We rent automation cells to electronics and packaging plants, where they move trays and cassettes.
We need a compact four-axis handling arm that stands up to many users and frequent moves between sites.

1. Carry 10 kg at 860 mm reach, shoulder axis to wrist axis, with the load's centre up to 100 mm beyond the tool face. If the power fails, the load must stay up.
2. Travel from straight: base ±150°, elbow ±140°, shoulder and wrist ±115°. Every joint must reach 220°/s in short moves. Repeat within 0.1 mm.
3. The moving arm must be no wider than 370 mm along its joint axes, to work in aisles. Mass 30 kg at most.
4. It bolts to our plinths with four M12 bolts on a 230 mm square. Our tools use four M6 screws on a 44 mm circle, a 6 mm pin 14 mm from the centre, in line with one screw, and a 14 mm spigot 5 mm long.
5. It runs from our 220 V cabinet, which feeds up to 2,850 W of motors. The cabinet's two cables end in MIL-DTL-26482 plugs, shell sizes 24 (31 poles) and 14 (19 poles).
6. IP54. Its own cables must not catch on racks.
7. It must know its position at switch-on after storage. Customers must be able to renew whatever this uses up, without losing the position.
8. Users will drive it into its end stops. The stops must hold every joint's peak torque. A run-in at full speed may spoil only cheap pieces that we change on site.
9. 400 a year. Aim for a works cost of €8,000 without the cabinet, with tooling written off over two years.
10. The maker has general machining, sheet metal, painting and assembly, and buys castings, forgings, mouldings, extrusions, gears, heat treatment, plating and electronics from the usual suppliers.

The designer's answer:

**What 10 kg asks of each joint**

The tool face lies 89 mm beyond the wrist axis, so the load hangs at 860 + 89 + 100 = 1,049 mm. It puts 98 N × 1.049 m = 103 N m on the shoulder. The links add about 52 N m (estimate). The elbow sees about 74 N m and the wrist 19 N m.

The base carries no weight in torsion. Load and stretched arm have an inertia of about 15 kg m² (estimate). Stopping from 220°/s in 0.3 s takes 15 × 12.8 = about 190 N m.

**Folding the elbow in a narrow aisle**

| Choice | Taken | Rejected, and why |
|---|---|---|
| Elbow | Forearm beside the upper arm | Fork: at 140° of fold, tubes of 86 and 57 mm overlap to about 100 mm from the axis, so the fork must be slotted that deep and needs a second bearing |
| Drive | Motor, reducer and brake on the joint axis | Motor alongside with a belt: a 99 mm can beside a 138 mm reducer makes a housing 237 mm across, against a 142 mm barrel |
| Base reducer | Hat type, for 580 N m of tilt | Cup type, for 430 N m: the shoulder's peak tilts the base bearing by about 490 N m (estimate) |
| Links | Sand castings | Milled from solid: the upper arm starts as a 566 × 146 × 146 mm block of 32 kg. Die casting: closed hollow shapes need lost cores, and dies for only 800 arms spoil the cost aim |

The links are 435 and 425 mm long. From the elbow cap to the shoulder cap the arm is 191 + 135 = 326 mm wide.

**Four drives from one pattern**

Each joint has a frameless motor, a strain wave reducer with its own crossed-roller bearing, a spring-applied brake and an absolute encoder. Base and shoulder use the same type of motor, and all four drives share one construction, which serves the cost aim. The motors add up to 1,150 + 1,150 + 400 + 150 = 2,850 W.

| Joint | Reducer | Needs, N m | Rated / peak, N m | Motor without end, at 70 % efficiency |
|---|---|---|---|---|
| Base | 32 hat, 81:1 as mounted | 190, briefly | 200 / 395 | 3.7 × 81 × 0.7 = 210 |
| Shoulder | 32 cup, 80:1 | 155 | 200 / 395 | 3.7 × 80 × 0.7 = 207 |
| Elbow | 25 cup, 100:1 | 74 | 87 / 204 | 1.3 × 100 × 0.7 = 91 |
| Wrist | 17 cup, 80:1 | 19 | 29 / 56 | 0.5 × 80 × 0.7 = 28 |

The 200 N m at base and shoulder is set by the motor; a size 32 reducer is listed for 153 N m at 2,000 rpm and for a mean of 217. A size 25 at the shoulder would save mass, but its mean of 140 N m is below 155. The cup units are ordered for 430, 200 and 85 N m of tilt.

The brakes hold 5 × 80 = 400 N m at the shoulder, 2 × 100 = 200 at the elbow and 0.6 × 80 = 48 at the wrist, each at least 2.5 times the static load.

**Screws and tubes**

The base is bolted to its reducer's output by fourteen M5 on a 100 mm circle. At a friction of 0.15 each must clamp 395 / (14 × 0.05 × 0.15) = 3.8 kN. Ten M8 on 64 mm at the shoulder need 8.2 kN each. Steel rings under the heads protect the cast aluminium.

At peak torque the plain upper arm tube, 86 mm with a 5 mm wall, sees 395 N m / 24,400 mm³ = 16 MPa. The forearm, 57 mm with 4.5 mm, sees 23 MPa. Casting and stiffness set these walls, not strength. The upper arm's root is cut back to pass the shoulder, so its wall thickens there behind a 6 mm corner radius.

**What each piece is made from**

| Pieces | Material | Process | What it asks of the shape |
|---|---|---|---|
| Base, shoulder, upper arm, forearm, wrist head | A356, T6 | Sand cast, milled, powder coated | Draft, 2.5 mm of stock on the drive seats, walls of 4.5 to 5 mm |
| Three caps | PC-ABS | Injection moulded | 2.5 mm walls, draft |
| Hub covers, motor housings, bearing plates | 6061-T6 | Turned, drilled | Round steps |
| Motor shafts, tool flange | C45 | Turned, milled; the shafts' bearing seats ground | Flats and holes after turning |
| Cable tubes, stop pin | 42CrMo4 | Turned; tubes ground and chromed | Room for the chrome |
| Bolt rings | S355 | Laser cut, three of them bent | 2 mm sheet |
| Plug plates, plug bracket, bottom cover | Galvanised DX51D | Laser cut, bent where needed | Bends of one thickness inside |
| Panel, battery lid, outlet cover, cable plate | 5052-H32 | Laser cut; the panel also milled and tapped, the cable plate bent | Flat, but for the cable plate's one bend |
| Panel, lid and hatch gaskets | Foam | Laser cut | 3 mm, squeezed to 2 |
| Stop buffer | TPU | Injection moulded | Draft, sloped shut-off |
| Battery board | FR4 | Etched, placed | Flat |

Motors, reducers, brakes, encoders, bearings, seals, connectors and screws are bought.

**Cables through the middle**

All four joints' power and encoder cables pass the base joint. Their sections add up to 118 mm², in a tube with a 20 mm bore (314 mm²). The tube turns with the reducer's output, so the cables never touch the fast shaft. They are tied on both sides of each hollow joint, about 250 mm apart, and take the joint's travel as twist.

The harness is in three lengths, which part at plug plates under the shoulder and elbow caps. A damaged length is changed without drawing out the rest, but for the first two the next joint's drive must come out to reach their ties. Lip seals close the running gaps, and O-rings or foam close the covers.

The board behind the rear panel is to hold two backup cells, each behind its own diode, so that one keeps the encoders counting while the other is changed through a lid. Cells and diodes aren't in the model yet.

**Stops that renters will hit**

- **Base:** a steel pin of 13 mm hangs at 84 mm radius and meets a cast dog at ±171°. Peak torque puts 395 / 0.084 = 4.7 kN on it. A 12 mm shank would fold at 5 to 7.5 kN (estimate), with little margin. This one takes (13 / 12)³ = 1.27 times as much, 6.4 to 9.5 kN, and folds to protect the castings. At 9.5 kN it presses the rim of its socket with about 150 MPa (estimate), so a test must show that socket and dog hold.
- **Shoulder:** a moulded buffer on the arm's lug meets a curved lug at ±116°, just past the travel asked for.
- **Elbow:** a lug meets one of two M8 screws with urethane sleeves at about ±145°. A single screw in the middle would stop it only at about ±165°, where the wrist clears the shoulder by only about 2 mm, which leaves a pin no room to fold.
- **Wrist:** none. A stop would add mass at full reach.

Shoulder, elbow and wrist each need a changeable steel pin that folds before the castings crack. The model doesn't have these pins yet: their shanks, and their seats in the castings, must be worked out from peak torque and run-in energy. They add some mass.

**Assembly and service**

1. Build each drive on the bench, and bolt the base drive into the shoulder.
2. Lower the shoulder onto the base and screw it up through the bottom hatch.
3. Fit the panel, draw in the first harness length, and fit the shoulder's plug plate while the barrel is still open at both ends.
4. Add the shoulder drive, the upper arm and the next harness length. Go on alike to the wrist.
5. Screw the cable plate to the foot, close the covers and caps, then set zero with a 3 mm pin across the notches at each joint.

In service, every motor and encoder plug is reached by removing a cap. With the panel drawn out and the base joint at zero, one screw frees the base pin, which comes out through the panel's window.

**Check against the brief**

| Need | Verdict |
|---|---|
| 10 kg at 860 mm, load 100 mm out | Met on the drives' rated torque: 78 % at the shoulder, 85 % at the elbow, 66 % at the wrist |
| Load stays up | Met by calculation, at least 2.5 times |
| Travel | Met: ±170°, ±115°, ±140° and ±130° from base to wrist |
| 220°/s | To be tested. Base and shoulder are set for 220°/s, the elbow for 320 and the wrist for 380°/s, but at rated torque the elbow motor reaches its rated power at about 176°/s, the wrist's at 215°/s and the base's at 220°/s; above that they rely on short overload |
| 0.1 mm | To be tested |
| Width 370 mm | Met, 326 mm |
| Mass 30 kg | Missed: the arm adds up to about 34.2 kg (estimate). A smaller shoulder drive is too weak, and casting and stiffness set the walls, so we ask the buyer: will 34.2 kg do, plus the folding pins? |
| Plinth, tools, cabinet plugs, 2,850 W | Met: four 13.5 mm holes on a 230 mm square; four M6 on 44 mm, a 6 mm pin hole at 14 mm in line with one, and a 14 mm bore with 6 mm free for the 5 mm spigot; sockets of shell sizes 24 (31 poles) and 14 (19 poles); motors of 2,850 W |
| IP54 | To be tested |
| Cables clear of racks | Met: all run inside, except the cabinet's two |
| Position at switch-on, cells changed by the customer | Not shown yet: lid and board are drawn, but the cells must be chosen and placed. At about 100 µA a month takes 0.1 mA × 730 h = 73 mAh; storage time to be tested |
| Stops hold peak torque | To be tested at base, shoulder and elbow. The base pin folds at no less than 6.4 / 4.7 = 1.36 times its load, but may take a slight set. Missed at the wrist, which has no stop |
| Run-in spoils only cheap pieces | Missed at the base if the motor pushes on, and still to be tested: at 250°/s a load 100 mm out would bring about 140 J, so base and shoulder are held to 220°/s: 140 × (220/250)² = 108 J. The base motor's turning parts add about 27 J (5.5 kg cm² × 81² = 3.6 kg m², estimate), which makes 135 J. A 12 mm pin takes only 119 J; the 13 mm pin takes 119 × 1.27 = 151 J in the same fold. But through that fold of 151 / 6.4 = 24 mm the motor at peak torque adds up to 4.7 × 24 = 113 J, 248 J in all. Before release, either the amplifier must cut the torque within (151 − 135) / 4.7 = 3.4 mm of contact, or the pin must be made to take more. Missed at the other joints, whose castings must be inspected |
| €8,000 | Not costed: suppliers' prices, our own hours and the tooling must be added up before release. Sand castings, one drive construction and one type of large motor for two joints serve it |

Other weak spots:

- A caught 220 V cable could give a shock, and at ±130° the upper arm would pass the panel by only about 3 mm. At the shoulder's stop of ±116° the elbow still passes 37 mm above the plinth, and no nearer to the base axis than about 330 mm. A plate on the foot holds both cabinet cables down at 309 mm; with plugs 60 mm long and bends of 80 mm radius they come down by about 303 mm (estimate). Two wide ties for them, of a kind that reopens for the next move, must come in the box; the model doesn't list them yet. Only 0.5 mm is left under the plate, so they must be threaded through its slots before the arm is bolted down; at about 1.8 mm thick they then lift its end by about 1.3 mm. Forearm and tool can still reach the plinth, so the customer's programs must keep them off the cables. That alone doesn't close the hazard: a keep-out zone in the controller or a guard over the cables must be settled before release.
- Beyond about ±121° at the shoulder the elbow drops below the foot's underside. The stop at ±116° ends the travel before that, unless a run-in breaks or folds it: 5° is only 7 mm at the buffer's radius of 82.5 mm. Tests must show that the arm then halts clear of panel, plugs and plinth.
- A braked joint has about 0.03° of play, the wrist 0.06°.
- Reducer lengths and tilt ratings must be confirmed on the supplier's drawings before patterns are made.

I hold the arm's release until the folding pins are worked out, the wrist's among them, the base's run-in, the backup cells and the protection of the cabinet's cables are settled, the cost is added up, and the buyer has answered on mass.

design.py (build123d, millimetres) builds the pieces and their assembly, and ends with product, the parts list, where each made piece names the folder of its shop programs. Its other words: bodies: what moves as one, the first standing still; joins: how the copies of a body hold; joints: a tree, each at 0 in the pose drawn; flexible: thin and springy; couples: gears, screws, belts and cables; cables: drawn only; order: each copy with the way it comes from, and how far; show: about six seconds of the product at work; stands: false if it is held, hung or bolted down; mounted: what a wall, door or bench holds; carries: the load of its use; yearly: how many are made in a year; spec: the ratings, loads, sizes and flows of such a product; drives: what moves each axis; tools: tool points with their payload; unit: two parts of one bought reducer or screw. Part 1 of 4:

FILE: design.py
"""Four-axis handling arm: 10 kg payload, 860 mm reach, hollow strain-wave joints."""
import functools
import math
from dataclasses import dataclass, replace

from build123d import *


# ---- Axes. Each link is built with z along it and y along its joint axes.
SHOULDER_Z, UPPER_ARM_LENGTH, FOREARM_LENGTH = 285, 435, 425
UPPER_ARM_LEAN, FOREARM_RISE, TOOL_RISE = 26.5, 17, 26
DRAFT, STOCK, LEAD_IN = 1, 2.5, 0.5
EDGE_BREAK = 0.3  # on the open cut edges of the base and the upper arm, which are drawn square

# ---- Base
FOOT, FOOT_TOP, FOOT_CORNER, FOOT_PAD, FOOT_RELIEF = 260, 18, 12, 70, 7
FLOOR_BOLT_PITCH, FLOOR_BOLT_HOLE, FLOOR_DOWEL_OFFSET, FLOOR_DOWEL = 230, 13.5, 80, 8  # ISO 273 holes for M12
DRUM_D, DRUM_TOP, DRUM_WALL = 222, 157, 5
RIM_BORE, RIM_SEAL_D, RIM_SEAL_DEPTH, SEAL_TRACK_BORE = 205, 212, 4, 198
FLOOR_BOSS_D, FLOOR_BOSS_HEIGHT = 26, 2
DECK_D, DECK_FACE_D, DECK_FLOOR, HATCH_D, HATCH_LAND_D, HATCH_Z, HATCH_PCD = 122, 116, 16, 144, 182, 6, 167
BOX_WIDTH, BOX_FACE, BOX_TOP, BOX_CORNER = 146, 117, 145, 20
WINDOW, WINDOW_CORNER, BOX_FRAME = (96, 96), 8, 14
PANEL_WIDTH, PANEL_HEIGHT, PANEL_Z, PANEL_T, PANEL_PITCH, BOTTOM_COVER_T = 132, 120, 82, 8, (118, 100), 2
FOAM_T, FOAM_RECESS, FOAM_WIDTH, FOAM_PLAY = 3, 2, 6, 0.3  # each cover seats on metal and squeezes its foam by a third
SOCKET_X, SOCKET_Y, SOCKET_FLANGE_T, SOCKET_GASKET_T, SOCKET_GASKET_FITTED = 26, -20, 3, 1.2, 1
BATTERY_BOARD, BATTERY_HOLES, BATTERY_Y, BATTERY_SPACER = (92, 36), (84, 28), 27, 8
J1_SEAT_Z, DECK_SCREW_RADIUS, PANEL_EARTH = 105, 30, (-3, -41)
LID, LID_T, LID_PITCH, LID_WINDOW, LID_WINDOW_CORNER, LID_FOAM_WIDTH = (98, 46), 4, 86, (68, 30), 6, 5
TAIL_T, TAIL_WIDTH, TAIL_HEIGHT, TAIL_LENGTH, TAIL_END, TAIL_SEAT, TAIL_GAP, TAIL_PITCH, TAIL_SCREW_Z, TAIL_TIE = 3, 160, 16, 190, 96, 129, 0.5, 140, 10.5, (180, 14)  # the plate that holds the cabinet's cables down
DOG_WIDTH, DOG_RADIUS, DOG_TOP, DOG_ROUND, DOG_GUSSET = 14, 75, 86, 3, (93, 30)
SHELF_TOP, SHELF_T, SHELF_FILLET = 68, 6, 2
RIB_ANGLES, RIB_T, RIB_TOP, CABLE_WINDOW, CABLE_WINDOW_Y, CABLE_WINDOW_Z = (0, 60, 120, 180, 240, 270, 300), 5, 66, (60, 20), 56, 27
# ---- Shoulder
DISC_BOTTOM, DISC_TOP, NECK_D, NECK_FLATS, NECK_WALL = 160, 173, 132, 110, 5
BARREL_D, BARREL_END, RING_D, RING_FACE, RING_BACK, BARREL_WALL = 142, 73, 146, -86, -59, 5
STOP_FACE, STOP_RADIUS, J2_STOP_ANGLE = -70, 87, 116
J2_SEAT_Y = -50
STOP_PIN_RADIUS, STOP_BOSS_RADIUS, STOP_BOSS_WIDTH, STOP_MOUTH_Z, STOP_SPOT_FACE = 84, 98, 50, 130, (22, 2)
STOP_ROOT_D, STOP_ROOT, STOP_SHANK_D, STOP_FILLET, J1_SLEEVE = 20, 38, 13, 2, (9, 12, 15)
STOP_PAD, STOP_PAD_Z, STOP_WASHER, STOP_THREAD = 16, 175, (6.7, 10, 1), 12
# ---- Upper arm
UPPER_Y, UPPER_D, UPPER_WALL = -105, 86, 5
HUB_D, HUB_FACE, HUB_CROWN, HUB_FLAT_D = 146, -89, -154, 100
ROOT_FILLET, ROOT_WALL, ROOT_BLEND = 6, 12, 10
PORT_Z, PORT_D, PORT_FACE = 106, 62, -154
CLAMP_Z, CLAMP_FACE, CLAMP_PITCH, CLAMP_WIDTH = 301, -151, 21, 16
SEAT_WIDTH, SEAT_DEPTH, SEAT_DROP, SEAT_CORNER, SEAT_BAND, SEAT_BAND_PROUD = 96, 90, 77, 10, 8, 1.5
ELBOW_D, ELBOW_MOUTH_D, ELBOW_CAP_END, ELBOW_TAPER_Y, ELBOW_FACE, ELBOW_WALL = 115, 113, -155, -47, -15, 5
J3_SEAT_Y, CLAMP_BOSS = -47, 16
J2_LUG_WIDTH, J2_LUG_END, J2_LUG_FROM, J2_LUG_TO = 20, -56, 75.5, 101
BUFFER_T, BUFFER_BRIDGE, BUFFER_LEG, BUFFER_WIDTH, BUFFER_RADIUS, BUFFER_LEAN = 3, 4, 14, 14, 82.5, 4
J3_STOP_RADIUS, J3_STOP_LEAN, J3_STOP_FACE, J3_RIB_WIDTH, J3_SLEEVE = 67.5, 20, -26.5, 64, (13, 19, 8)
# ---- Forearm
FORE_Y, FORE_D, FORE_WALL = 12, 57, 4.5
FORE_HUB_D, FORE_HUB_FACE, FORE_HUB_CROWN, FORE_HUB_FLAT_D = 110, -13.5, 45, 80
FORE_BOSS_Z, FORE_BOSS_D, FORE_BOSS_HEIGHT, UNDER_BOSS_Z, UNDER_BOSS_HEIGHT = (128, 296), 20, 32.5, 105, 30
FORE_LUG_FACE, FORE_LUG_WIDTH, FORE_LUG_FROM, FORE_LUG_TO, LUG_PAD_FACE, LUG_PAD_WIDTH = -25, 17, 59, 71, -17, 30
FORE_PAD_FROM, FORE_PAD_TO, FORE_PAD_WIDTH, FORE_PAD_HEIGHT = 336, 362, 30, 1.5
GUSSET, GUSSET_Y, GUSSET_Z, GUSSET_HEIGHT = (46, 20), 6, 375, 35
OUTLET_Z, OUTLET_D, OUTLET_HEIGHT, OUTLET_PCD, OUTLET_COVER_T = 368, 26, 27.5, 20, 1.5
OUTLET_BORE, OUTLET_SEAL_D, OUTLET_WALL = 10, 14, 10
WRIST_D, WRIST_CAP_END, WRIST_FACE, WRIST_WALL = 87, -28, 59, 4.5
J4_SEAT_Y, ZERO_PAD = 34, (12, 9)
# ---- Wrist head and tool flange
HEAD_FACE, HEAD_CROWN, HEAD_FLAT_D, HEAD_ARM_BACK, HEAD_ARM_ROUND, HEAD_TIP_ROUND, HEAD_BLEND = 60.5, 97, 58, 96, 14, 7, 16
TOOL_Y, COLLAR_D, COLLAR_BACK, COLLAR_FACE = 47, 62, 54, 74
FLANGE_D, FLANGE_T, FLANGE_PCD, FLANGE_BORE, FLANGE_DOWEL, FLANGE_DOWEL_RADIUS = 56, 15, 44, 14, 6, 14
FLANGE_FLATS, FLANGE_LIP = 54, 3
FLANGE_BORE_DEPTH, FLANGE_PILOT_D, FLANGE_PILOT = 14, 20, 4
# ---- Caps and hub covers
CAP_WALL, CAP_FLOOR, CAP_NOTCH, CAP_SCREWS, CAP_SCREW_INSET = 2.5, 3, 10, 4, 7
CAP_NOTCH_WALL, CAP_FILLET, CAP_BOSS_D, CAP_BOSS_LENGTH, CAP_WASHER = 2, CAP_WALL / 2, 11, 19, (4.5, 7, 1)
LIMITER_D, LIMITER_KNURL_D, LIMITER_FLANGE, LIMITER_GASKET_T, LIMITER_GASKET_FITTED = 6, 6.4, (9, 1), 1.5, 1.2
CAP_LEAD_IN, CAP_LEAD_ANGLE, PRY_NOTCH, PRY_ANGLE = 1.5, 20, (8, 1.2), 135
SPIGOT, SPIGOT_PLAY, SPIGOT_WALL, CAP_CORD, CAP_GLAND_DEPTH, CAP_GLAND_WIDTH = 6, 0.45, 6.5, 2, 1.65, 2.5
HUB_COVER_T, COVER_LIP, COVER_PLAY, COVER_LEAD_IN, COVER_SINK_D, COVER_SINK = 6, 2.5, 0.1, 0.3, 8.5, 4
HUB_FILM_D, HUB_FILM_T = 89, 0.1
ZERO_NOTCH, ZERO_NOTCH_DEPTH, ZERO_NOTCH_LENGTH = 3, 1, 4
# ---- Drives
ENCODER_T, ENCODER_SINK, ENCODER_RING_END, ENCODER_HUB, ENCODER_HUB_WALL, TUBE_END = 10, 3, 7, 6, 5, 10
LEAD_ANGLE, LEAD_HOLE, LEAD_BUSH_BORE = 180, 8, 6
PLATE_SPIGOT, REDUCER_PILOT, SHAFT_SEAL_T, BEARING_SHOULDER, FIT = 3, 3, 5, 2, 0.04
WINDING, WINDING_GAP, STATOR_SHOULDER = 6, 2.5, 1
CORD, GLAND_DEPTH, GLAND_WIDTH, PILOT_GLAND_Z, TUBE_COLLAR, TUBE_COLLAR_T, TUBE_SEAL_T = 1.5, 1.2, 2, -3, 2.5, 2, 4
JOURNAL_GRIP, DOWEL_GRIP, SLIP, SEAL_GRIP, BRAKE_DISC_PLAY, DOWEL_SLOT = 0.01, 0.03, 0.02, 0.2, 0.2, 1
LIP_LEAD_ANGLE, HAT_COVER_T, COLLAR_LEAD, COLLAR_LEAD_ANGLE = 20, 5, 0.2, 30
HAT_RECESS_D, HAT_RECESS, HAT_SPIGOT, HAT_SPIGOT_WALL, HAT_O_RING, HAT_SINK, HAT_THREAD = 85, 2, 1.8, 1.5, 88, 3.3, 8
WAVE_FLANGE_D, WAVE_FLANGE_T, WAVE_HUB_WALL, CAM_RIM = 52, 6, 5, 7
WAVE_SPRING_FREE, WAVE_SPRING_T, SNAP_RING_T, SNAP_GROOVE, SNAP_LAND = 3.5, 2, 1.2, 1.3, 1.5
# ---- Boards, plugs and the sheet metal that holds the harness
BOARD_T, SHEET_T, BOLT_RING_T, TIE_WIDTH, TIE_T, TIE_NOTCH = 1.6, 1.5, 2, 3.6, 1, (1.5, 4.6)
MOTOR_PLUG, ENCODER_PLUG, PLUG_PLAY, PLUG_BACK, PLUG_END = (13, 7.5), (9, 5.5), 0.2, -9, 10
PLATE_SPACER, BRACKET_SPACER, BRACKET_PITCH, BRACKET_Y, BRACKET_ANGLE = 12, 12, 52, 3, -77
# ---- Depths of blind holes
CAP_THREAD, FORE_BOSS_THREAD, CLAMP_THREAD, BASE_THREAD, PANEL_THREAD, FLANGE_DOWEL_DEPTH = 11, 8, 9, 9.5, 5, 10
BUFFER_THREAD, J3_STOP_THREAD, OUTLET_THREAD, BRAKE_THREAD = 7.5, 22, 5.5, 6

PITCH = {3: 0.5, 4: 0.7, 5: 0.8, 6: 1, 8: 1.25}
TAP_DRILL = {3: 2.5, 4: 3.3, 5: 4.2, 6: 5, 8: 6.8}
CLEARANCE = {3: 3.4, 4: 4.5, 5: 5.5, 6: 6.6, 8: 9}
HEAD_D = {3: 5.5, 4: 7, 5: 8.5, 6: 10, 8: 13}
KEY = {3: 2.5, 4: 3, 5: 4, 6: 5, 8: 6}
BOTTOM, TOP = (Align.CENTER, Align.CENTER, Align.MIN), (Align.CENTER, Align.CENTER, Align.MAX)


def tan(degrees):
    return math.tan(math.radians(degrees))


def polar(radius, degrees):
    return radius * math.cos(math.radians(degrees)), radius * math.sin(math.radians(degrees))


def circle_of(count, pcd, first=0):
    return [polar(pcd / 2, first + 360 * k / count) for k in range(count)]


def corners(width, height):
    return [(x * width / 2, y * height / 2) for x, y in ((1, 1), (-1, 1), (-1, -1), (1, -1))]


def across(z=0, y=0, way=1, clock=0):
    """A plane square to the joint axis that lies at height z; its normal is +y or -y."""
    return Plane(Location(Plane((0, y, z), x_dir=(1, 0, 0), z_dir=(0, way, 0))) * Rot(0, 0, clock))


def facing_back(plane, offset=0):
    return Plane(plane.offset(offset).origin, plane.x_dir, -plane.z_dir)


@dataclass(frozen=True)
class Bolts:
    m: int
    length: int
    count: int
    pcd: float
    first: float = 0
    left_out: int = 0  # the last places of the circle

    @property
    def spots(self):
        return circle_of(self.count, self.pcd, self.first)[:self.count - self.left_out]


@dataclass(frozen=True)
class Drive:
    """One size of joint drive. z runs from the face that seats in the casting toward the output"""
    size: int
    flange_d: float  # reducer: bolting flange, length from its back to the output face, nose, rear pilot, output ring
    flange_t: float
    length: float
    nose_d: float
    pilot_d: float
    output_d: float
    race_d: float  # of the crossed rollers
    mount: Bolts
    keep: Bolts
    output: Bolts
    dowel: float
    web: float  # the driven link: thickness under the output screws, their steel ring, and its lip seal
    bolt_ring: tuple
    lip_seal: tuple
    ring: float  # the carrying link: length of the seat
    adapter_t: float  # motor housing
    seat_d: float
    tie: Bolts
    plate_t: float
    stator_d: float  # motor
    stator_length: float
    rotor_d: float
    rotor_bore: float
    lead_d: float
    bearing: tuple
    groove_d: float  # for the snap ring behind the fixed bearing
    flats: float
    encoder_seat: float
    encoder_d: float
    encoder: Bolts
    brake: tuple  # body diameter, length, flange thickness
    adapter_d: float  # the motor housing's flange
    spline_d: float  # the flexspline, and the width of the wave generator in it
    cam_t: float
    nose_lead: float  # what the ISO 6194-1 lead-in for the lip seal takes off the nose's diameter
    tube: tuple = None  # outside and inside diameter of the cable tube, and its seal's track
    track_d: float = None
    hat: bool = False  # the flexspline is bolted down by its brim, and the circular spline is the output

    def __post_init__(self):
        recess = self.adapter_t - REDUCER_PILOT - 0.5
        spring_seat = recess - SHAFT_SEAL_T - BEARING_SHOULDER
        bearing_front = spring_seat - WAVE_SPRING_T
        stator_front = bearing_front - self.bearing[2] - WINDING_GAP
        plate_front = stator_front - self.stator_length - WINDING_GAP
        can_end = plate_front - PLATE_SPIGOT
        shaft_tip = self.adapter_t + self.cam_t + 3
        cam_back = self.adapter_t + (self.flange_t + 1 if self.hat else -1)
        for name, value in dict(
            can_d=self.seat_d - 1, flange_z=self.adapter_t + self.flange_t, output_z=self.adapter_t + self.length,
            recess=recess, spring_seat=spring_seat, bearing_front=bearing_front, stator_front=stator_front, plate_front=plate_front, can_end=can_end,
            bearing_rear=plate_front - BEARING_SHOULDER - self.bearing[2], brake_front=can_end - self.plate_t, brake_back=can_end - self.plate_t - self.brake[1],
            wave_back=self.adapter_t - 1, wave_front=self.adapter_t - 1 + self.cam_t, shaft_tip=shaft_tip, tail_d=self.bearing[0] - 1, lead_radius=self.stator_d / 2 - 5.5,
            cam_back=cam_back, tube_seal_z=cam_back + self.cam_t / 2 if self.hat else shaft_tip + 5, name=f"{self.size} hat" if self.hat else self.size, mount_dowel_d=max(self.dowel, 4),
            keep_sink=self.adapter_t + self.flange_t - 1 - self.keep.length, bolt_face_d=self.bolt_ring[1] + 1,
            mount_dowel=polar(self.mount.pcd / 2, self.keep.first + 2 * 360 / self.mount.count),
            output_dowel=polar(self.output.pcd / 2, self.output.first - (self.output.left_out + 1) * 180 / self.output.count),
        ).items():
            object.__setattr__(self, name, value)


# The shafts run in ISO 15 ball bearings 6806, 6805 and 6901. The harness leaves a hollow joint along +y, where two output screws are left out.
LARGE = Drive(32, 138, 12, 57, 113, 90, 80, 96, Bolts(6, 30, 12, 125, 15), Bolts(3, 16, 2, 125), Bolts(8, 25, 12, 64, 135, 2), 5, 10, (48, 80), (128, 7), 20,
              8, 100, Bolts(3, 20, 6, 92, 30), 9, 85, 48, 52, 38, 5, (30, 42, 7), 28.6, 27, 26, 60, Bolts(3, 12, 3, 50, 90), (84, 20, 4), 135, 80, 12, 5.5, (22, 20), 25)
MEDIUM = Drive(25, 107, 10, 46, 86, 67, 63, 72, Bolts(5, 25, 10, 96, 18), Bolts(3, 16, 2, 96), Bolts(6, 20, 12, 50, 135, 2), 4, 8, (38, 62), (98, 6), 16,
               7, 83, Bolts(3, 20, 6, 75, 30), 9, 69, 30, 42, 32, 4, (25, 37, 7), 23.9, 22.5, 22, 60, Bolts(3, 12, 3, 50, 90), (68, 19, 4), 107, 63, 10, 4.5, (18, 16), 20)
SMALL = Drive(17, 79, 8, 37, 63, 48, 42, 50, Bolts(4, 20, 8, 71, 22.5), Bolts(3, 12, 2, 71), Bolts(5, 16, 6, 27), 3, 6, (17, 37), (73, 5), 14,
              6, 63, Bolts(3, 30, 3, 56, 90), 8, 50, 24, 29, 18, 4, (12, 24, 6), 11.5, 9, 8, 40, Bolts(3, 12, 3, 32), (62, 15, 15), 79, 42, 8, 4)
# The base drive has the shoulder's motor on a hat-type unit, whose larger bearing lies round the flexspline and carries the whole arm.
HAT = replace(LARGE, hat=True, flange_d=142, adapter_d=142, flange_t=27, length=42 + HAT_COVER_T, pilot_d=118, output_d=110, race_d=111,
              mount=Bolts(5, 45, 12, 132, 15), keep=Bolts(3, 30, 2, 132), output=Bolts(5, 25, 16, 100, 123.75, 2), bolt_ring=(84, 112))
HAT_COVER_Z, HAT_COVER_SCREWS, CAM_SCREWS = HAT.output_z - HAT_COVER_T, Bolts(3, 8, 4, HAT.output.pcd, 180, 1), Bolts(3, 12, 4, 45)
DOWEL_DEPTH, TIE_DEPTH = 6, 9.5


@dataclass(frozen=True)
class Cap:
    d: float
    height: float
    flat_d: float
    crown: float
    edge: float
    flat_edge: float
    earth_angle: float  # of the link's earth screw under it
    plate_angle: float = None  # of the plug plate under it

    @property
    def spots(self):
        return circle_of(CAP_SCREWS, self.d - 2 * CAP_SCREW_INSET)

    @property
    def earth(self):
        return polar(self.d / 2 - CAP_SCREW_INSET, self.earth_angle)

    @property
    def bosses(self):
        plate = [] if self.plate_angle is None else [self.plate_angle + angle for angle in PLATE_SCREW_ANGLES]
        return self.spots + [self.earth] + [polar(self.d / 2 - CAP_SCREW_INSET, angle) for angle in plate]

    @property
    def spigot_d(self):
        return self.d - 2 * (CAP_WALL + SPIGOT_PLAY)

    @property
    def gland_d(self):
        return self.d - 2 * (CAP_WALL + CAP_GLAND_DEPTH)


ELBOW_CAP_CLOCK, WRIST_CAP_CLOCK, PLATE_SCREW_ANGLES = -12, 74, (45, 135)
SHOULDER_CAP, ELBOW_CAP = Cap(BARREL_D, 62, 112, 14, 6, 4, 225, 0), Cap(ELBOW_D, 36, 88, 11, 8, 4, 135, 180 - ELBOW_CAP_CLOCK)
WRIST_CAP = Cap(WRIST_D, 38, 34, 13, 9, 10, 330)


@dataclass(frozen=True)
class Cover:
    """A flush cover over a joint's output screws, screwed to posts on the web, or the small one to the web itself"""
    d: float
    screws: Bolts

    @property
    def gland_d(self):
        return self.d - 2 * GLAND_WIDTH


SHOULDER_COVER, ELBOW_COVER, WRIST_COVER = Cover(88, Bolts(4, 10, 2, 38)), Cover(70, Bolts(4, 10, 2, 29)), Cover(44, Bolts(4, 16, 1, 0))


@dataclass(frozen=True)
class Socket:
    """A MIL-DTL-26482 box-mount socket in the panel"""
    name: str
    x: float
    d: float
    flange: float
    pitch: float

    @property
    def spots(self):
        return [(self.x + u, SOCKET_Y + v) for u, v in corners(self.pitch, self.pitch)]


SOCKETS = [Socket("Signal", -SOCKET_X, 22, 28.5, 23), Socket("Power", SOCKET_X, 38, 43, 35)]

# ---- Joint faces, each in the coordinates of its link
J1_CLOCK, J2_CLOCK, J3_CLOCK, J4_CLOCK = 40, 13, -10, 90  # turn each drive's leads toward their plugs
J1_SEAT = Plane((0, 0, J1_SEAT_Z), (*polar(-1, J1_CLOCK), 0), (0, 0, -1))
J1_OUTPUT = Plane((0, 0, J1_SEAT_Z - HAT.output_z), (-1, 0, 0), (0, 0, -1))
J2_SEAT, J2_OUTPUT = across(SHOULDER_Z, J2_SEAT_Y, -1, J2_CLOCK), across(0, J2_SEAT_Y - LARGE.output_z, -1)
J3_SEAT, J3_OUTPUT = across(UPPER_ARM_LENGTH, J3_SEAT_Y, 1, J3_CLOCK), across(0, J3_SEAT_Y + MEDIUM.output_z, 1, 180)
J4_SEAT, J4_OUTPUT = across(FOREARM_LENGTH, J4_SEAT_Y, 1, J4_CLOCK), across(0, J4_SEAT_Y + SMALL.output_z)
SHOULDER_RIM = across(SHOULDER_Z, BARREL_END)
ELBOW_RIM = across(UPPER_ARM_LENGTH, ELBOW_CAP_END, -1, ELBOW_CAP_CLOCK)
WRIST_RIM = across(FOREARM_LENGTH, WRIST_CAP_END, -1, WRIST_CAP_CLOCK)
J2_SKIRT, J3_SKIRT, J4_SKIRT = J2_SEAT_Y - RING_FACE, ELBOW_FACE - J3_SEAT_Y, WRIST_FACE - J4_SEAT_Y
J2_SOCKET, J3_SOCKET, J4_SOCKET = HUB_FACE - J2_OUTPUT.origin.Y, J3_OUTPUT.origin.Y - FORE_HUB_FACE, J4_OUTPUT.origin.Y - HEAD_FACE
PANEL_FACE = Plane((0, BOX_FACE, PANEL_Z), (-1, 0, 0), (0, 1, 0))
TAIL_FACE, TAIL_SCREWS = Plane((0, TAIL_SEAT, TAIL_GAP + TAIL_SCREW_Z), (-1, 0, 0), (0, 1, 0)), circle_of(2, TAIL_PITCH)
HATCH_FACE = Plane((0, 0, HATCH_Z), (1, 0, 0), (0, 0, -1))
TOOL_FACE = Plane((0, TOOL_Y, COLLAR_FACE))
FORE_BOSSES = [Plane((-FORE_BOSS_HEIGHT, FORE_Y, z), (0, 0, 1), (-1, 0, 0)) for z in FORE_BOSS_Z]
UNDER_BOSS, OUTLET = Plane((UNDER_BOSS_HEIGHT, FORE_Y, UNDER_BOSS_Z), (0, 0, 1), (1, 0, 0)), Plane((OUTLET_HEIGHT, FORE_Y, OUTLET_Z), (0, 0, 1), (1, 0, 0))
J1_STOP, J2_STOP, J3_STOP = facing_back(Plane((0, STOP_PIN_RADIUS, STOP_MOUTH_Z))), across(BUFFER_RADIUS, J2_LUG_END), across(UPPER_ARM_LENGTH, J3_STOP_FACE)
J3_STOP_SCREWS = [polar(J3_STOP_RADIUS, 90 + side * J3_STOP_LEAN) for side in (1, -1)]  # one for each way of folding
STOP_SCREW_FACE = Plane((0, STOP_PIN_RADIUS, STOP_PAD_Z))


def notch_floor(face, joint, way):
    """A plane on a joint face whose origin lies on the floor of its zero notch, with x pointing outward."""
    return Plane(face.origin + Vector(way) * ZERO_RADIUS[joint], way, face.z_dir)


# A 3 mm pin lies in the two notches of a joint when it is at zero: upper arm upright, forearm square to it, flange in line. Both floors are milled to one radius
LEFT, BACK = (-1, 0, 0), (0, 0, -1)
ZERO_RADIUS = {"J1": 108.5, "J2": RING_D / 2 - ZERO_NOTCH_DEPTH, "J3": ELBOW_MOUTH_D / 2 - ZERO_NOTCH_DEPTH, "J4": WRIST_D / 2 - ZERO_NOTCH_DEPTH}
ZERO_NOTCHES = {
    "base": [notch_floor(Plane.XY.offset(DRUM_TOP), "J1", LEFT)],
    "shoulder": [notch_floor(facing_back(Plane.XY, DISC_BOTTOM), "J1", LEFT), notch_floor(J2_SEAT.offset(J2_SKIRT), "J2", LEFT)],
    "upper arm": [notch_floor(facing_back(J2_OUTPUT, -J2_SOCKET), "J2", LEFT), notch_floor(J3_SEAT.offset(J3_SKIRT), "J3", LEFT)],
    "forearm": [notch_floor(facing_back(J3_OUTPUT, -J3_SOCKET), "J3", BACK), notch_floor(J4_SEAT.offset(J4_SKIRT), "J4", BACK)],
    "wrist head": [notch_floor(facing_back(J4_OUTPUT, -J4_SOCKET), "J4", BACK)],
}

FLOOR_BOLTS = corners(FLOOR_BOLT_PITCH, FLOOR_BOLT_PITCH)
FLOOR_DOWELS = circle_of(4, 2 * math.hypot(FLOOR_DOWEL_OFFSET, FLOOR_BOLT_PITCH / 2), math.degrees(math.atan2(FLOOR_BOLT_PITCH / 2, FLOOR_DOWEL_OFFSET)))
HATCH_SCREWS = circle_of(6, HATCH_PCD)
PANEL_SCREWS = corners(*PANEL_PITCH) + circle_of(2, PANEL_PITCH[0])
SOCKET_SCREWS = [spot for socket in SOCKETS for spot in socket.spots]
LID_SCREWS = [(u, BATTERY_Y + v) for u, v in circle_of(2, LID_PITCH)]
BATTERY_SCREWS = [(u, BATTERY_Y + v) for u, v in corners(*BATTERY_HOLES)]
EARTH_SCREW = (DECK_SCREW_RADIUS, 0)
CLAMP_HOLES = [(-CLAMP_PITCH / 2, 0), (CLAMP_PITCH / 2, 0)]
OUTLET_SCREWS, BRACKET_SCREWS = circle_of(4, OUTLET_PCD, 45), [(side * BRACKET_PITCH / 2, BRACKET_Y) for side in (1, -1)]
FLANGE_HOLES, FLANGE_DOWEL_SPOT = circle_of(4, FLANGE_PCD), (-FLANGE_DOWEL_RADIUS, 0)
CENTRE = [(0, 0)]


# ================================================================ Features
def outline(points, plane=Plane.XZ):
    """A closed sketch through the points; a third number rounds that corner."""
    with BuildSketch() as sketch:
        Polygon(*[p[:2] for p in points], align=None)
        for x, y, *radius in points:
            if radius:
                fillet(sketch.vertices().sort_by_distance((x, y, 0))[0], radius[0])
    return plane * sketch.sketch


def turn(points, plane=Plane.XY, mode=Mode.ADD):
    """Revolves a half section (radius, height) about the plane's normal."""
    revolve(outline(points, Plane(plane.origin, plane.x_dir, -plane.y_dir)), Axis(plane.origin, plane.z_dir), mode=mode)


def ring(inside, outside, low, high, plane=Plane.XY, mode=Mode.ADD):
    turn([(inside / 2, low), (outside / 2, low), (outside / 2, high), (inside / 2, high)], plane, mode)


def bores(plane, spots, d, depth, mode=Mode.SUBTRACT):
    """Holes that go in from the plane, against its normal."""
    with Locations(*[Location(plane) * Pos(x, y) for x, y in spots]):
        Cylinder(d / 2, depth, align=TOP, mode=mode)


def pilot_depth(m, depth):
    return depth + 3 * PITCH[m]


def tapped(plane, spots, m, depth):
    bores(plane, spots, m, depth)
    bores(plane, spots, TAP_DRILL[m], pilot_depth(m, depth))


def opening(size, corner, grow=0):
    with BuildSketch() as sketch:
        RectangleRounded(size[0] + 2 * grow, size[1] + 2 * grow, corner + grow)
    return sketch.sketch


def blend(link, radius):
    """Fillets the seam that the last feature made with the rest."""
    fillet(link.edges(Select.NEW), radius)


def drafted_across(points, half_width, lean, mode=Mode.ADD):
    """A (y, z) outline drawn out to both sides of the parting plane, drifting by lean (y, z) for draft."""
    for side in (1, -1):
        extrude(outline(points, Plane.YZ), half_width, dir=(side, lean[0] * tan(2 * DRAFT), lean[1] * tan(2 * DRAFT)), mode=mode)


def lug(y0, y1, z0, z1, width, corner=1.5):
    """A small block on the parting plane."""
    section = outline([(y0, z0, corner), (y1, z0, corner), (y1, z1, corner), (y0, z1, corner)], Plane.YZ)
    extrude(section, width / 2, both=True, taper=2 * DRAFT)


def mount_depth(drive):
    return drive.mount.length - drive.flange_z + 2


def drive_seat(plane, drive, skirt=0):
    """Where a drive bolts into its link: pilot bore, face, skirt, tapped holes and dowel hole."""
    seat, floor, mouth, step = drive.seat_d / 2, drive.adapter_d / 2 + 0.5, drive.flange_d / 2 + 0.5, drive.adapter_t - 0.5
    above = [(floor, 0), *([(floor, step), (mouth, step)] if floor < mouth else []), (mouth, skirt), (0, skirt)] if skirt else [(0, 0)]
    turn([(0, -drive.ring - 6), (seat, -drive.ring - 6), (seat, -LEAD_IN), (seat + LEAD_IN, 0), *above], plane, Mode.SUBTRACT)
    tapped(plane, drive.mount.spots, drive.mount.m, mount_depth(drive))
    bores(plane, [drive.mount_dowel], drive.mount_dowel_d - DOWEL_GRIP, DOWEL_DEPTH + 2)


def output_seat(plane, drive, socket=0):
    """Where a link bolts onto a reducer's output: lip seal seat, pilot recess, bolt holes, dowel hole and cable hole."""
    pilot, nose, (seal_d, seal_t) = drive.output_d / 2, drive.nose_d / 2 + 2, drive.lip_seal
    mouth = [(nose, -REDUCER_PILOT), (nose, seal_t - socket), (seal_d / 2, seal_t - socket), (seal_d / 2, LEAD_IN - socket), (seal_d / 2 + LEAD_IN, -socket), (0, -socket)]
    turn([(0, 0), (pilot, 0), (pilot, LEAD_IN - REDUCER_PILOT), (pilot + LEAD_IN, -REDUCER_PILOT), *(mouth if socket else [(0, -REDUCER_PILOT)])], plane, Mode.SUBTRACT)
    back = plane.offset(drive.web)
    bores(back, drive.output.spots, CLEARANCE[drive.output.m], drive.web)
    bores(back, [drive.output_dowel], drive.dowel - DOWEL_GRIP, drive.web)
    if drive.tube:
        bores(back, CENTRE, drive.tube[0] + 1, drive.web)


def cover_seat(plane, drive, crown, cover):
    """The hub's outer opening, the face under the output screws behind it, and the tapped holes for the cover."""
    r, face, seat = cover.d / 2, drive.bolt_face_d / 2, crown - HUB_COVER_T
    turn([(0, drive.web), (face, drive.web), (face, seat), (r, seat), (r, crown - COVER_LEAD_IN), (r + COVER_LEAD_IN, crown), (0, crown)], plane, Mode.SUBTRACT)
    bores(plane.offset(drive.web), cover.screws.spots, cover.screws.m, drive.web)


def zero_notches(link):
    for plane in ZERO_NOTCHES[link]:
        with BuildSketch(plane) as notch:
            with Locations((ZERO_NOTCH, 0)):
                SlotCenterToCenter(ZERO_NOTCH, ZERO_NOTCH)
        extrude(notch.sketch, -ZERO_NOTCH_LENGTH, mode=Mode.SUBTRACT)


def cap_spigot(plane, cap):
    """The step at a barrel's end that its cap slides over, with the O-ring's groove and the tapped holes."""
    r, gland, low = cap.spigot_d / 2, cap.gland_d / 2, (SPIGOT - CAP_GLAND_WIDTH) / 2
    turn([(r, 0), (cap.d / 2 + 1, 0), (cap.d / 2 + 1, SPIGOT), (r - LEAD_IN, SPIGOT), (r, SPIGOT - LEAD_IN), (r, low + CAP_GLAND_WIDTH), (gland, low + CAP_GLAND_WIDTH), (gland, low), (r, low)], plane, Mode.SUBTRACT)
    tapped(plane.offset(SPIGOT), cap.bosses, 4, CAP_THREAD)


def barrel_room(seat, rim, drive, cap, wall, skirt):
    """The cored inside of a barrel, with stock on the drive's seat."""
    end, inside, lip = (rim.origin - seat.origin).dot(seat.z_dir), cap.d / 2 - wall, cap.d / 2 - SPIGOT_WALL
    bore, mouth = drive.seat_d / 2 - STOCK, drive.adapter_d / 2 + 0.5 - STOCK
    with BuildPart() as room:
        turn([(0, skirt), (mouth, skirt), (mouth, STOCK, 3), (bore, STOCK), (bore, -drive.ring), (inside, -drive.ring - 2, 3), (inside, end + 8), (lip, end + 3), (lip, end - SPIGOT), (0, end - SPIGOT)], seat)
        for x, y in cap.bosses:
            with BuildSketch(rim.offset(SPIGOT)):
                with Locations(Pos(x, y) * Rot(0, 0, math.degrees(math.atan2(y, x))) * Pos(5, 0)):
                    SlotCenterToCenter(10, CAP_BOSS_D)
            extrude(amount=-CAP_BOSS_LENGTH, mode=Mode.SUBTRACT)
    return room.part


def socket_room(plane, drive, socket):
    """The cored recess for a reducer's nose, and the hole through the web behind it."""
    nose, hole = drive.nose_d / 2 + 2 - STOCK, drive.tube[0] / 2 - 2
    turn([(0, -socket), (nose, -socket), (nose, -REDUCER_PILOT - 2, 3), (hole, -REDUCER_PILOT - 2), (hole, drive.web + 6), (0, drive.web + 6)], plane)


# ================================================================ Base
def drum_radius(z):
    return DRUM_D / 2 + ((FOOT_TOP + DRUM_TOP) / 2 - z) * tan(DRAFT)  # draft on the drum


def box_outline(inset=0, bottom=FOOT_TOP):
    half, lean, corner = BOX_WIDTH / 2 - inset, (BOX_TOP - FOOT_TOP) * tan(DRAFT) / 2, BOX_CORNER - inset
    return [(-half - lean, bottom), (half + lean, bottom), (half - lean, BOX_TOP - inset, corner), (lean - half, BOX_TOP - inset, corner)]


def foot_pads():
    with BuildSketch(Plane.XY.offset(FOOT_RELIEF)) as pads:
        RectangleRounded(FOOT - 0.4, FOOT - 0.4, FOOT_CORNER - 0.2)
        for turned in (0, 90):
            Rectangle(FOOT - 2 * FOOT_PAD, 2 * FOOT, turned, mode=Mode.SUBTRACT)
        Circle(HATCH_LAND_D / 2 + 14, mode=Mode.SUBTRACT)
    return pads.sketch


@functools.cache
def base_body():
    with BuildPart() as body:
        with BuildSketch(Plane.XY.offset(FOOT_TOP)):
            RectangleRounded(FOOT, FOOT, FOOT_CORNER)
        extrude(amount=FOOT_RELIEF - FOOT_TOP, taper=DRAFT)
        extrude(foot_pads(), FOOT_RELIEF, dir=(0, 0, -1), taper=DRAFT)
        root = drum_radius(FOOT_TOP)
        turn([(0, HATCH_Z), (HATCH_LAND_D / 2, HATCH_Z), (HATCH_LAND_D / 2 + 2, FOOT_RELIEF + 1), (root + 6, FOOT_RELIEF + 1), (root + 6, FOOT_TOP), (root, FOOT_TOP, 3), (drum_radius(DRUM_TOP), DRUM_TOP), (0, DRUM_TOP)])
        extrude(outline(box_outline()), BOX_FACE, dir=(0, 1, 0))
        with BuildSketch(Plane.XY.offset(FOOT_TOP)):
            with Locations(*FLOOR_BOLTS):
                Circle(FLOOR_BOSS_D / 2)
        extrude(amount=FLOOR_BOSS_HEIGHT, taper=10 * DRAFT)
    return body.part


def base_dog():
    """Meets the shoulder's stop pin. It stands on a rib, and gussets and a shelf spread its load along the drum's wall"""
    half, wall, (gusset, spread) = DOG_WIDTH / 2, DRUM_D / 2, DOG_GUSSET
    with BuildPart() as dog:
        with Locations((0, -DOG_RADIUS, SHELF_TOP)):
            Box(DRUM_D, wall - DOG_RADIUS, SHELF_T, align=(Align.CENTER, Align.MAX, Align.MAX))
        plan = [(half, -DOG_RADIUS), (half, -gusset, 6), (spread, 3 - wall), (spread, -wall)]
        extrude(outline(plan + [(-x, *rest) for x, *rest in plan[::-1]], Plane.XY.offset(SHELF_TOP)), DOG_TOP - SHELF_TOP, dir=(0, 0, 1))
        for z, radius in ((DOG_TOP, DOG_ROUND), (SHELF_TOP, SHELF_FILLET)):
            fillet([e for e in dog.edges().filter_by_position(Axis.Z, z, z) if 1 < abs(e.center().X) < spread - 1 and 3 - wall < e.center().Y < -DOG_RADIUS - 1], radius)
        under = SHELF_TOP - SHELF_T
        haunch = [(RIB_T / 2, under - 25), (half, under), (-half, under), (-RIB_T / 2, under - 25)]
        extrude(outline(haunch, Plane.XZ.offset(DOG_RADIUS)), wall - DOG_RADIUS, dir=(0, -1, 0))
    return dog.part


@functools.cache
def base_room():
    """The inside of the base"""
    face, rim = J1_OUTPUT.origin.Z, RIM_BORE / 2
    under, boss = face - HAT.web - STOCK, face + REDUCER_PILOT + 2
    with BuildPart() as room:
        turn([(0, boss), (DECK_D / 2, boss), (DECK_D / 2 + 1, face - 1, 3), (DECK_D / 2 + 7, face - 3, 5), (HATCH_D / 2 + 16, DECK_FLOOR, 6), (drum_radius(DECK_FLOOR) - DRUM_WALL, DECK_FLOOR, 4),
              (drum_radius(DRUM_TOP - 20) - DRUM_WALL, DRUM_TOP - 20, 6), (rim, DRUM_TOP - 10, 6), (rim, DRUM_TOP), (0, DRUM_TOP)])
        for angle in RIB_ANGLES:
            rib = [(DECK_D / 2, DECK_FLOOR), (DRUM_D / 2, DECK_FLOOR), (DRUM_D / 2, RIB_TOP), (DECK_D / 2, face - 4)]
            extrude(outline(rib, Plane.XZ.rotated((0, 0, angle))), RIB_T / 2, both=True, mode=Mode.SUBTRACT)
        extrude(outline(box_outline(DRUM_WALL, DECK_FLOOR + 2), Plane.XZ.offset(-85)), BOX_FACE - BOX_FRAME - 85, dir=(0, 1, 0))
        extrude(PANEL_FACE * opening(WINDOW, WINDOW_CORNER), -BOX_FRAME - 1)
        turn([(0, HATCH_Z), (HATCH_D / 2, HATCH_Z), (HATCH_D / 2, DECK_FLOOR + 2, 6), (DECK_FACE_D / 2 + 3, under, 3), (0, under)])
        with BuildSketch(across(CABLE_WINDOW_Z, CABLE_WINDOW_Y)):
            RectangleRounded(*CABLE_WINDOW, 8)
        extrude(amount=40)
        ring(0, HAT.tube[0] - 4, under - 1, boss + 1)
        add(base_dog(), mode=Mode.SUBTRACT)
    return room.part


def make_base():
    with BuildPart() as base:
        add(base_body())
        add(base_room(), mode=Mode.SUBTRACT)
        turn([(0, DRUM_TOP - RIM_SEAL_DEPTH), (RIM_SEAL_D / 2, DRUM_TOP - RIM_SEAL_DEPTH), (RIM_SEAL_D / 2, DRUM_TOP - LEAD_IN), (RIM_SEAL_D / 2 + LEAD_IN, DRUM_TOP), (0, DRUM_TOP)], mode=Mode.SUBTRACT)
        ring(0, DECK_D + 8, -REDUCER_PILOT - 3, -REDUCER_PILOT, J1_OUTPUT, Mode.SUBTRACT)
        ring(0, DECK_FACE_D, HAT.web, HAT.web + STOCK + 1, J1_OUTPUT, Mode.SUBTRACT)
        output_seat(J1_OUTPUT, HAT)
        bores(J1_OUTPUT.offset(HAT.web), [EARTH_SCREW], 4, HAT.web)
        bores(Plane.XY.offset(FOOT_TOP + FLOOR_BOSS_HEIGHT), FLOOR_BOLTS, FLOOR_BOLT_HOLE, FOOT_TOP + FLOOR_BOSS_HEIGHT)
        bores(Plane.XY.offset(FOOT_TOP), FLOOR_DOWELS, FLOOR_DOWEL, FOOT_TOP)
        bores(HATCH_FACE, CENTRE, HATCH_D + 2 * FOAM_WIDTH, FOAM_RECESS)
        tapped(HATCH_FACE, HATCH_SCREWS, 4, BASE_THREAD)
        extrude(PANEL_FACE * opening(WINDOW, WINDOW_CORNER, FOAM_WIDTH), -FOAM_RECESS, mode=Mode.SUBTRACT)
        tapped(PANEL_FACE, PANEL_SCREWS, 4, BASE_THREAD)
        with Locations((0, TAIL_SEAT, 0)):  # seat of the cable plate
            Box(TAIL_WIDTH + 2, 2, FOOT_TOP + 1, align=(Align.CENTER, Align.MIN, Align.MIN), mode=Mode.SUBTRACT)
        tapped(TAIL_FACE, TAIL_SCREWS, 4, BASE_THREAD)
        zero_notches("base")
    return base.part


def panel_outline():
    with BuildSketch() as plate:
        RectangleRounded(PANEL_WIDTH, PANEL_HEIGHT, BOX_CORNER - 4)
        for socket in SOCKETS:
            with Locations((socket.x, SOCKET_Y)):
                Circle(socket.d / 2 + 0.25, mode=Mode.SUBTRACT)
        with Locations((0, BATTERY_Y)):
            add(opening(LID_WINDOW, LID_WINDOW_CORNER), mode=Mode.SUBTRACT)
    return plate.sketch


def make_panel():  # its tapped holes are blind, so that none lets water by
    with BuildPart() as panel:
        extrude(panel_outline(), PANEL_T)
        face = Plane.XY.offset(PANEL_T)
        extrude(Pos(0, BATTERY_Y, PANEL_T) * opening(LID_WINDOW, LID_WINDOW_CORNER, LID_FOAM_WIDTH), -FOAM_RECESS, mode=Mode.SUBTRACT)
        bores(face, PANEL_SCREWS, CLEARANCE[4], PANEL_T)
        tapped(face, SOCKET_SCREWS + LID_SCREWS, 3, PANEL_THREAD)
        tapped(facing_back(Plane.XY), [(x, -y) for x, y in BATTERY_SCREWS], 3, PANEL_THREAD)
        tapped(facing_back(Plane.XY), [(PANEL_EARTH[0], -PANEL_EARTH[1])], 4, PANEL_THREAD)
    return panel.part


def foam_frame(size, corner, width):
    with BuildPart() as gasket:
        extrude(opening(size, corner, width - FOAM_PLAY), FOAM_T)
        extrude(opening(size, corner, FOAM_PLAY), FOAM_T, mode=Mode.SUBTRACT)
    return gasket.part


def make_panel_gasket():
    return foam_frame(WINDOW, WINDOW_CORNER, FOAM_WIDTH)


def make_battery_lid():
    with BuildPart() as lid:
        extrude(opening(LID, 6), LID_T)
        bores(Plane.XY.offset(LID_T), circle_of(2, LID_PITCH), CLEARANCE[3], LID_T)
    return lid.part


def make_battery_lid_gasket():
    return foam_frame(LID_WINDOW, LID_WINDOW_CORNER, LID_FOAM_WIDTH)


def make_bottom_cover():
    with BuildPart() as cover:
        ring(0, HATCH_LAND_D, 0, BOTTOM_COVER_T)
        bores(Plane.XY.offset(BOTTOM_COVER_T), HATCH_SCREWS, CLEARANCE[4], BOTTOM_COVER_T)
    return cover.part


def make_bottom_gasket():
    with BuildPart() as gasket:
        ring(HATCH_D + 2 * FOAM_PLAY, HATCH_D + 2 * (FOAM_WIDTH - FOAM_PLAY), 0, FOAM_T)
    return gasket.part


def make_battery_board():
    with BuildPart() as board:
        with BuildSketch():
            RectangleRounded(*BATTERY_BOARD, 2)
        extrude(amount=BOARD_T)
        bores(Plane.XY.offset(BOARD_T), corners(*BATTERY_HOLES), 3.2, BOARD_T)
    return board.part


# ================================================================ Shoulder
DISC_SECTION = [(NECK_D / 2 - 2, DISC_BOTTOM - 5.5, 5), (DRUM_D / 2, DISC_BOTTOM - 1.5), (DRUM_D / 2, DISC_TOP - 2.5, 9), (NECK_FLATS / 2 - 5, DISC_TOP + 2.5)]  # coned for draft


@functools.cache
def shoulder_body():
    neck, barrel, band = NECK_D / 2, BARREL_D / 2, RING_D / 2
    flange = HAT.flange_d / 2 + 1
    with BuildPart() as stop:  # J2 stop; its ends lie flat against the arm's buffer
        with BuildSketch(across(SHOULDER_Z, STOP_FACE)):
            Circle(STOP_RADIUS)
            with Locations((0, (J2_LUG_WIDTH / 2 + BUFFER_T) / math.sin(math.radians(J2_STOP_ANGLE)))):
                Polygon((0, 0), polar(2 * STOP_RADIUS, J2_STOP_ANGLE - 90), polar(2 * STOP_RADIUS, 270 - J2_STOP_ANGLE), align=None, mode=Mode.INTERSECT)
        extrude(amount=40)
        drafted_across([(STOP_FACE, DISC_TOP), (STOP_FACE, SHOULDER_Z), (RING_FACE, SHOULDER_Z), (RING_FACE, DISC_TOP)], STOP_RADIUS, (1, 0), Mode.SUBTRACT)
    with BuildPart() as boss:  # for the J1 stop pin
        lug(neck - 12, DRUM_D / 2, STOP_MOUTH_Z - STOP_SPOT_FACE[1], DISC_BOTTOM + 4, STOP_BOSS_WIDTH)
        Cylinder(STOP_BOSS_RADIUS, DISC_TOP, align=BOTTOM, mode=Mode.INTERSECT)
        lug(neck - 12, flange - 3, J1_SEAT_Z + HAT.ring - 8, STOP_MOUTH_Z + 4, STOP_BOSS_WIDTH - 16)
    with BuildPart() as body:
        turn([(0, J1_SEAT_Z), (flange, J1_SEAT_Z), (flange, J1_SEAT_Z + HAT.ring - 2), (neck - 2, J1_SEAT_Z + HAT.ring + 6, 8), *DISC_SECTION, (0, DISC_SECTION[-1][1])])
        with BuildSketch(Plane.XY.offset(DISC_BOTTOM)) as section:
            Circle(neck)
            Rectangle(NECK_FLATS, 2 * NECK_D, mode=Mode.INTERSECT)
            fillet([v for v in section.vertices() if abs(abs(v.X) - NECK_FLATS / 2) < 0.01], 12)
        extrude(amount=SHOULDER_Z - DISC_BOTTOM)
        blend(body, 10)
        turn([(0, RING_FACE), (band, RING_FACE), (band, RING_BACK), (barrel, RING_BACK + 3), (barrel, BARREL_END + SPIGOT), (0, BARREL_END + SPIGOT)], across(SHOULDER_Z))
        blend(body, 2.5)
        add(stop.part)
        add(boss.part)
        lug(neck - 4, STOP_PIN_RADIUS + STOP_PAD / 2, DISC_TOP - 5, STOP_PAD_Z + 1.5, STOP_PAD, 1)  # under the stop pin's screw
    return body.part

@functools.cache
def shoulder_room():
    """The inside of the shoulder"""
    neck, flat, bore, top = NECK_D / 2 - NECK_WALL, NECK_FLATS / 2 - NECK_WALL, HAT.seat_d / 2 - STOCK, J1_SEAT_Z + HAT.ring
    brake = J1_SEAT_Z - HAT.brake_front + HAT.brake[2]
    with BuildPart() as room:
        turn([(0, J1_SEAT_Z), (bore, J1_SEAT_Z), (bore, top), (neck - 3, top + 5, 4), (neck - 3, DISC_BOTTOM), (neck, DISC_TOP + 6), (neck, SHOULDER_Z - 20), (0, SHOULDER_Z - 20)])
        for side in (1, -1):
            wall = [(flat, brake + 5), (flat + 1, brake + 1), (flat + 1, DISC_TOP), (NECK_D / 2, DISC_TOP - 22), (NECK_D / 2, SHOULDER_Z), (flat, SHOULDER_Z)]  # eased beside the base drive's can
            extrude(outline([(side * x, z) for x, z in wall]), NECK_D, both=True, mode=Mode.SUBTRACT)
        turn([(0, -LARGE.ring - 1), (BARREL_D / 2 - 1, -LARGE.ring - 1), (RING_D / 2 + 1, 0), (RING_D / 2 + 1, J2_SKIRT), (0, J2_SKIRT)], J2_SEAT, Mode.SUBTRACT)
        add(barrel_room(J2_SEAT, SHOULDER_RIM, LARGE, SHOULDER_CAP, BARREL_WALL, J2_SKIRT))
    return room.part


def make_shoulder():
    with BuildPart() as shoulder:
        add(shoulder_body())
        add(shoulder_room(), mode=Mode.SUBTRACT)
        ring(SEAL_TRACK_BORE, DRUM_D + 2, DISC_BOTTOM - 3, DISC_BOTTOM, mode=Mode.SUBTRACT)  # the base seal's track
        drive_seat(J1_SEAT, HAT)
        drive_seat(J2_SEAT, LARGE, J2_SKIRT)
        cap_spigot(SHOULDER_RIM, SHOULDER_CAP)
        socket = STOP_ROOT_D / 2
        bores(J1_STOP.offset(STOP_SPOT_FACE[1]), CENTRE, *STOP_SPOT_FACE)
        turn([(0, 0), (socket + LEAD_IN, 0), (socket, -LEAD_IN), (socket, -STOP_ROOT), (0, -STOP_ROOT)], J1_STOP, Mode.SUBTRACT)
        with BuildSketch(STOP_SCREW_FACE):
            with Locations((0, STOP_PAD / 2)):
                Rectangle(2 * STOP_PAD, 2 * STOP_PAD)
        extrude(amount=2, mode=Mode.SUBTRACT)
        bores(STOP_SCREW_FACE, CENTRE, CLEARANCE[6], STOP_PAD_Z - STOP_MOUTH_Z)
        zero_notches("shoulder")
    return shoulder.part


def stop_pin_section():
    """From the tip, which carries the sleeve, over the shank that bends, to the root."""
    tip, shank, root, neck = J1_SLEEVE[0] / 2, STOP_SHANK_D / 2, (STOP_ROOT_D - FIT) / 2, STOP_MOUTH_Z - DOG_TOP
    end = neck + J1_SLEEVE[2]
    return [(tip - LEAD_IN, end), (tip, end - LEAD_IN), (tip, neck), (shank, neck), (shank, 0, STOP_FILLET), (root, 0), (root, 1 - STOP_ROOT), (root - 1, -STOP_ROOT)]


def make_stop_pin():
    """Hangs from the shoulder, 44 free above the base's dog. 
    With J1 at zero, the panel off and its one screw out, it drops from its socket and comes out through the panel's window"""
    section = stop_pin_section()
    with BuildPart() as pin:
        turn([(0, section[0][1]), *section, (0, -STOP_ROOT)])
        tapped(facing_back(Plane.XY, -STOP_ROOT), CENTRE, 6, STOP_THREAD)
    return pin.part


# ================================================================ Upper arm
def hub_crown(plane, crown):
    return abs(crown - plane.origin.Y)


def hub_relief():
    """Where the tube is cut back to swing past the shoulder. The arm's bending passes the corner at the hub's face, which is rounded."""
    step, hub, top = STOP_FACE - 2, HUB_D / 2, STOP_RADIUS + 28
    return [(HUB_FACE, 0), (HUB_FACE, hub + 3, ROOT_FILLET), (step, hub + 6), (step, STOP_RADIUS + 3), (step + 15, top), (0, top), (0, 0)]


def root_wall():
    """Behind the relief the core runs on one slope, so that the tube's wall thickens toward the hub"""
    face, top = HUB_FACE - ROOT_WALL, STOP_RADIUS + 28 + UPPER_WALL / 2
    return [(face, 0), (face, HUB_D / 2 + 3, ROOT_BLEND), (UPPER_Y + UPPER_D / 2, top), (0, top), (0, 0)]


def seat_block(top, grow=0):
    """The elbow's seat; draft from the middle"""
    low, near, far, half = UPPER_ARM_LENGTH - SEAT_DROP - grow / 3, UPPER_Y - SEAT_DEPTH / 2 - grow, UPPER_Y + SEAT_DEPTH / 2 + grow, SEAT_WIDTH / 2 + grow
    with BuildPart() as block:
        extrude(outline([(near, low), (far, low), (far, top), (near, top)], Plane.YZ), half, both=True, taper=1.2 * DRAFT)
        fillet([e for e in block.edges() if abs(e.center().X) > half - 1 and abs(e.center().Y - UPPER_Y) > 1], SEAT_CORNER + grow)
    return block.part


@functools.cache
def upper_arm_body():
    hub, barrel, seat = HUB_D / 2, ELBOW_D / 2, UPPER_ARM_LENGTH - SEAT_DROP
    with BuildPart() as elbow:
        turn([(0, ELBOW_CAP_END - SPIGOT), (barrel, ELBOW_CAP_END - SPIGOT), (barrel, ELBOW_TAPER_Y), (ELBOW_MOUTH_D / 2, ELBOW_FACE), (0, ELBOW_FACE)], across(UPPER_ARM_LENGTH))
        add(seat_block(UPPER_ARM_LENGTH))
        blend(elbow, 5)
        add(seat_block(seat + SEAT_BAND, SEAT_BAND_PROUD))
        lug(UPPER_Y + SEAT_DEPTH / 2 - 3, J3_STOP_FACE + 2.5, seat + 1, UPPER_ARM_LENGTH - barrel + 16, J3_RIB_WIDTH, 2.5)  # rib for the elbow's stop screws
    with BuildPart() as body:
        turn([(0, HUB_CROWN), (HUB_FLAT_D / 2, HUB_CROWN, 15), (hub, HUB_CROWN + 19, 24), (hub, HUB_FACE + 50), (0, HUB_FACE + 50)], across())
        with Locations((0, UPPER_Y, 0)):
            Cylinder(UPPER_D / 2, seat + 5, align=BOTTOM)
        blend(body, 14)
        ring(0, HUB_D + 6, HUB_FACE, 0, across(), Mode.SUBTRACT)
        drafted_across(hub_relief(), hub, (0, 1), Mode.SUBTRACT)
        lug(STOP_FACE - 12, J2_LUG_END + 2, J2_LUG_FROM, J2_LUG_TO, J2_LUG_WIDTH)  # carries the shoulder's buffer
        turn([(0, PORT_FACE), (PORT_D / 2, PORT_FACE, 2), (PORT_D / 2, UPPER_Y), (0, UPPER_Y)], across(PORT_Z))
        blend(body, 3)
        with BuildSketch(across(CLAMP_Z, CLAMP_FACE)):
            SlotCenterToCenter(CLAMP_PITCH, CLAMP_WIDTH)
        extrude(amount=15)
        blend(body, 2)
        add(elbow.part)
        blend(body, 1.5)
    return body.part


@functools.cache
def upper_arm_room():
    """The inside of the upper arm"""
    crown, floor, inside, seat = hub_crown(J2_OUTPUT, HUB_CROWN), LARGE.web + STOCK, HUB_D / 2 - UPPER_WALL - 1, UPPER_ARM_LENGTH - SEAT_DROP
    lip, mouth = crown - HUB_COVER_T - COVER_LIP, LARGE.bolt_face_d / 2 - STOCK
    with BuildPart() as room:
        with Locations((0, UPPER_Y, 30)):
            Cylinder(UPPER_D / 2 - UPPER_WALL, UPPER_ARM_LENGTH - 30, align=BOTTOM)
        turn([(0, floor), (inside + 2, floor, 4), (inside + 2, -J2_SOCKET + 4), (0, -J2_SOCKET + 4)], J2_OUTPUT, Mode.SUBTRACT)
        drafted_across(root_wall(), HUB_D / 2, (0, 1), Mode.SUBTRACT)
        turn([(0, floor), (inside, floor, 3), (inside - 3, crown - 19, 4), (SHOULDER_COVER.d / 2 + 3, lip, 6), (mouth, lip), (mouth, crown), (0, crown)], J2_OUTPUT)
        socket_room(J2_OUTPUT, LARGE, J2_SOCKET)
        with BuildSketch(across(PORT_Z, PORT_FACE + UPPER_WALL)):  # cores the round boss to an even wall
            Circle(PORT_D / 2 - UPPER_WALL)
        extrude(amount=27)
        with BuildSketch(across(CLAMP_Z, CLAMP_FACE)):
            SlotCenterToCenter(CLAMP_PITCH, CLAMP_WIDTH)
        extrude(amount=CLAMP_BOSS, mode=Mode.SUBTRACT)
        with BuildSketch(Plane((0, UPPER_Y, seat + 7))):
            RectangleRounded(SEAT_WIDTH - 12, SEAT_DEPTH - 12, SEAT_CORNER - 4)
        extrude(amount=SEAT_DROP - 7)
        add(barrel_room(J3_SEAT, ELBOW_RIM, MEDIUM, ELBOW_CAP, ELBOW_WALL, J3_SKIRT))
    return room.part


def make_upper_arm():
    with BuildPart() as arm:
        add(upper_arm_body())
        add(upper_arm_room(), mode=Mode.SUBTRACT)
        output_seat(J2_OUTPUT, LARGE, J2_SOCKET)
        cover_seat(J2_OUTPUT, LARGE, hub_crown(J2_OUTPUT, HUB_CROWN), SHOULDER_COVER)
        drive_seat(J3_SEAT, MEDIUM, J3_SKIRT)
        cap_spigot(ELBOW_RIM, ELBOW_CAP)
        tapped(across(CLAMP_Z, CLAMP_FACE, -1), CLAMP_HOLES, 6, CLAMP_THREAD)
        bores(J2_STOP.offset(2), CENTRE, 2 * (J2_LUG_TO - BUFFER_RADIUS + 4), 2)
        tapped(J2_STOP, CENTRE, 4, BUFFER_THREAD)
        ring(ELBOW_D, ELBOW_D + 60, 0, 4, J3_STOP, Mode.SUBTRACT)  # mills the rib's whole face, which the forearm's lug passes
        tapped(J3_STOP, J3_STOP_SCREWS, 8, J3_STOP_THREAD)
        zero_notches("upper arm")
    return arm.part
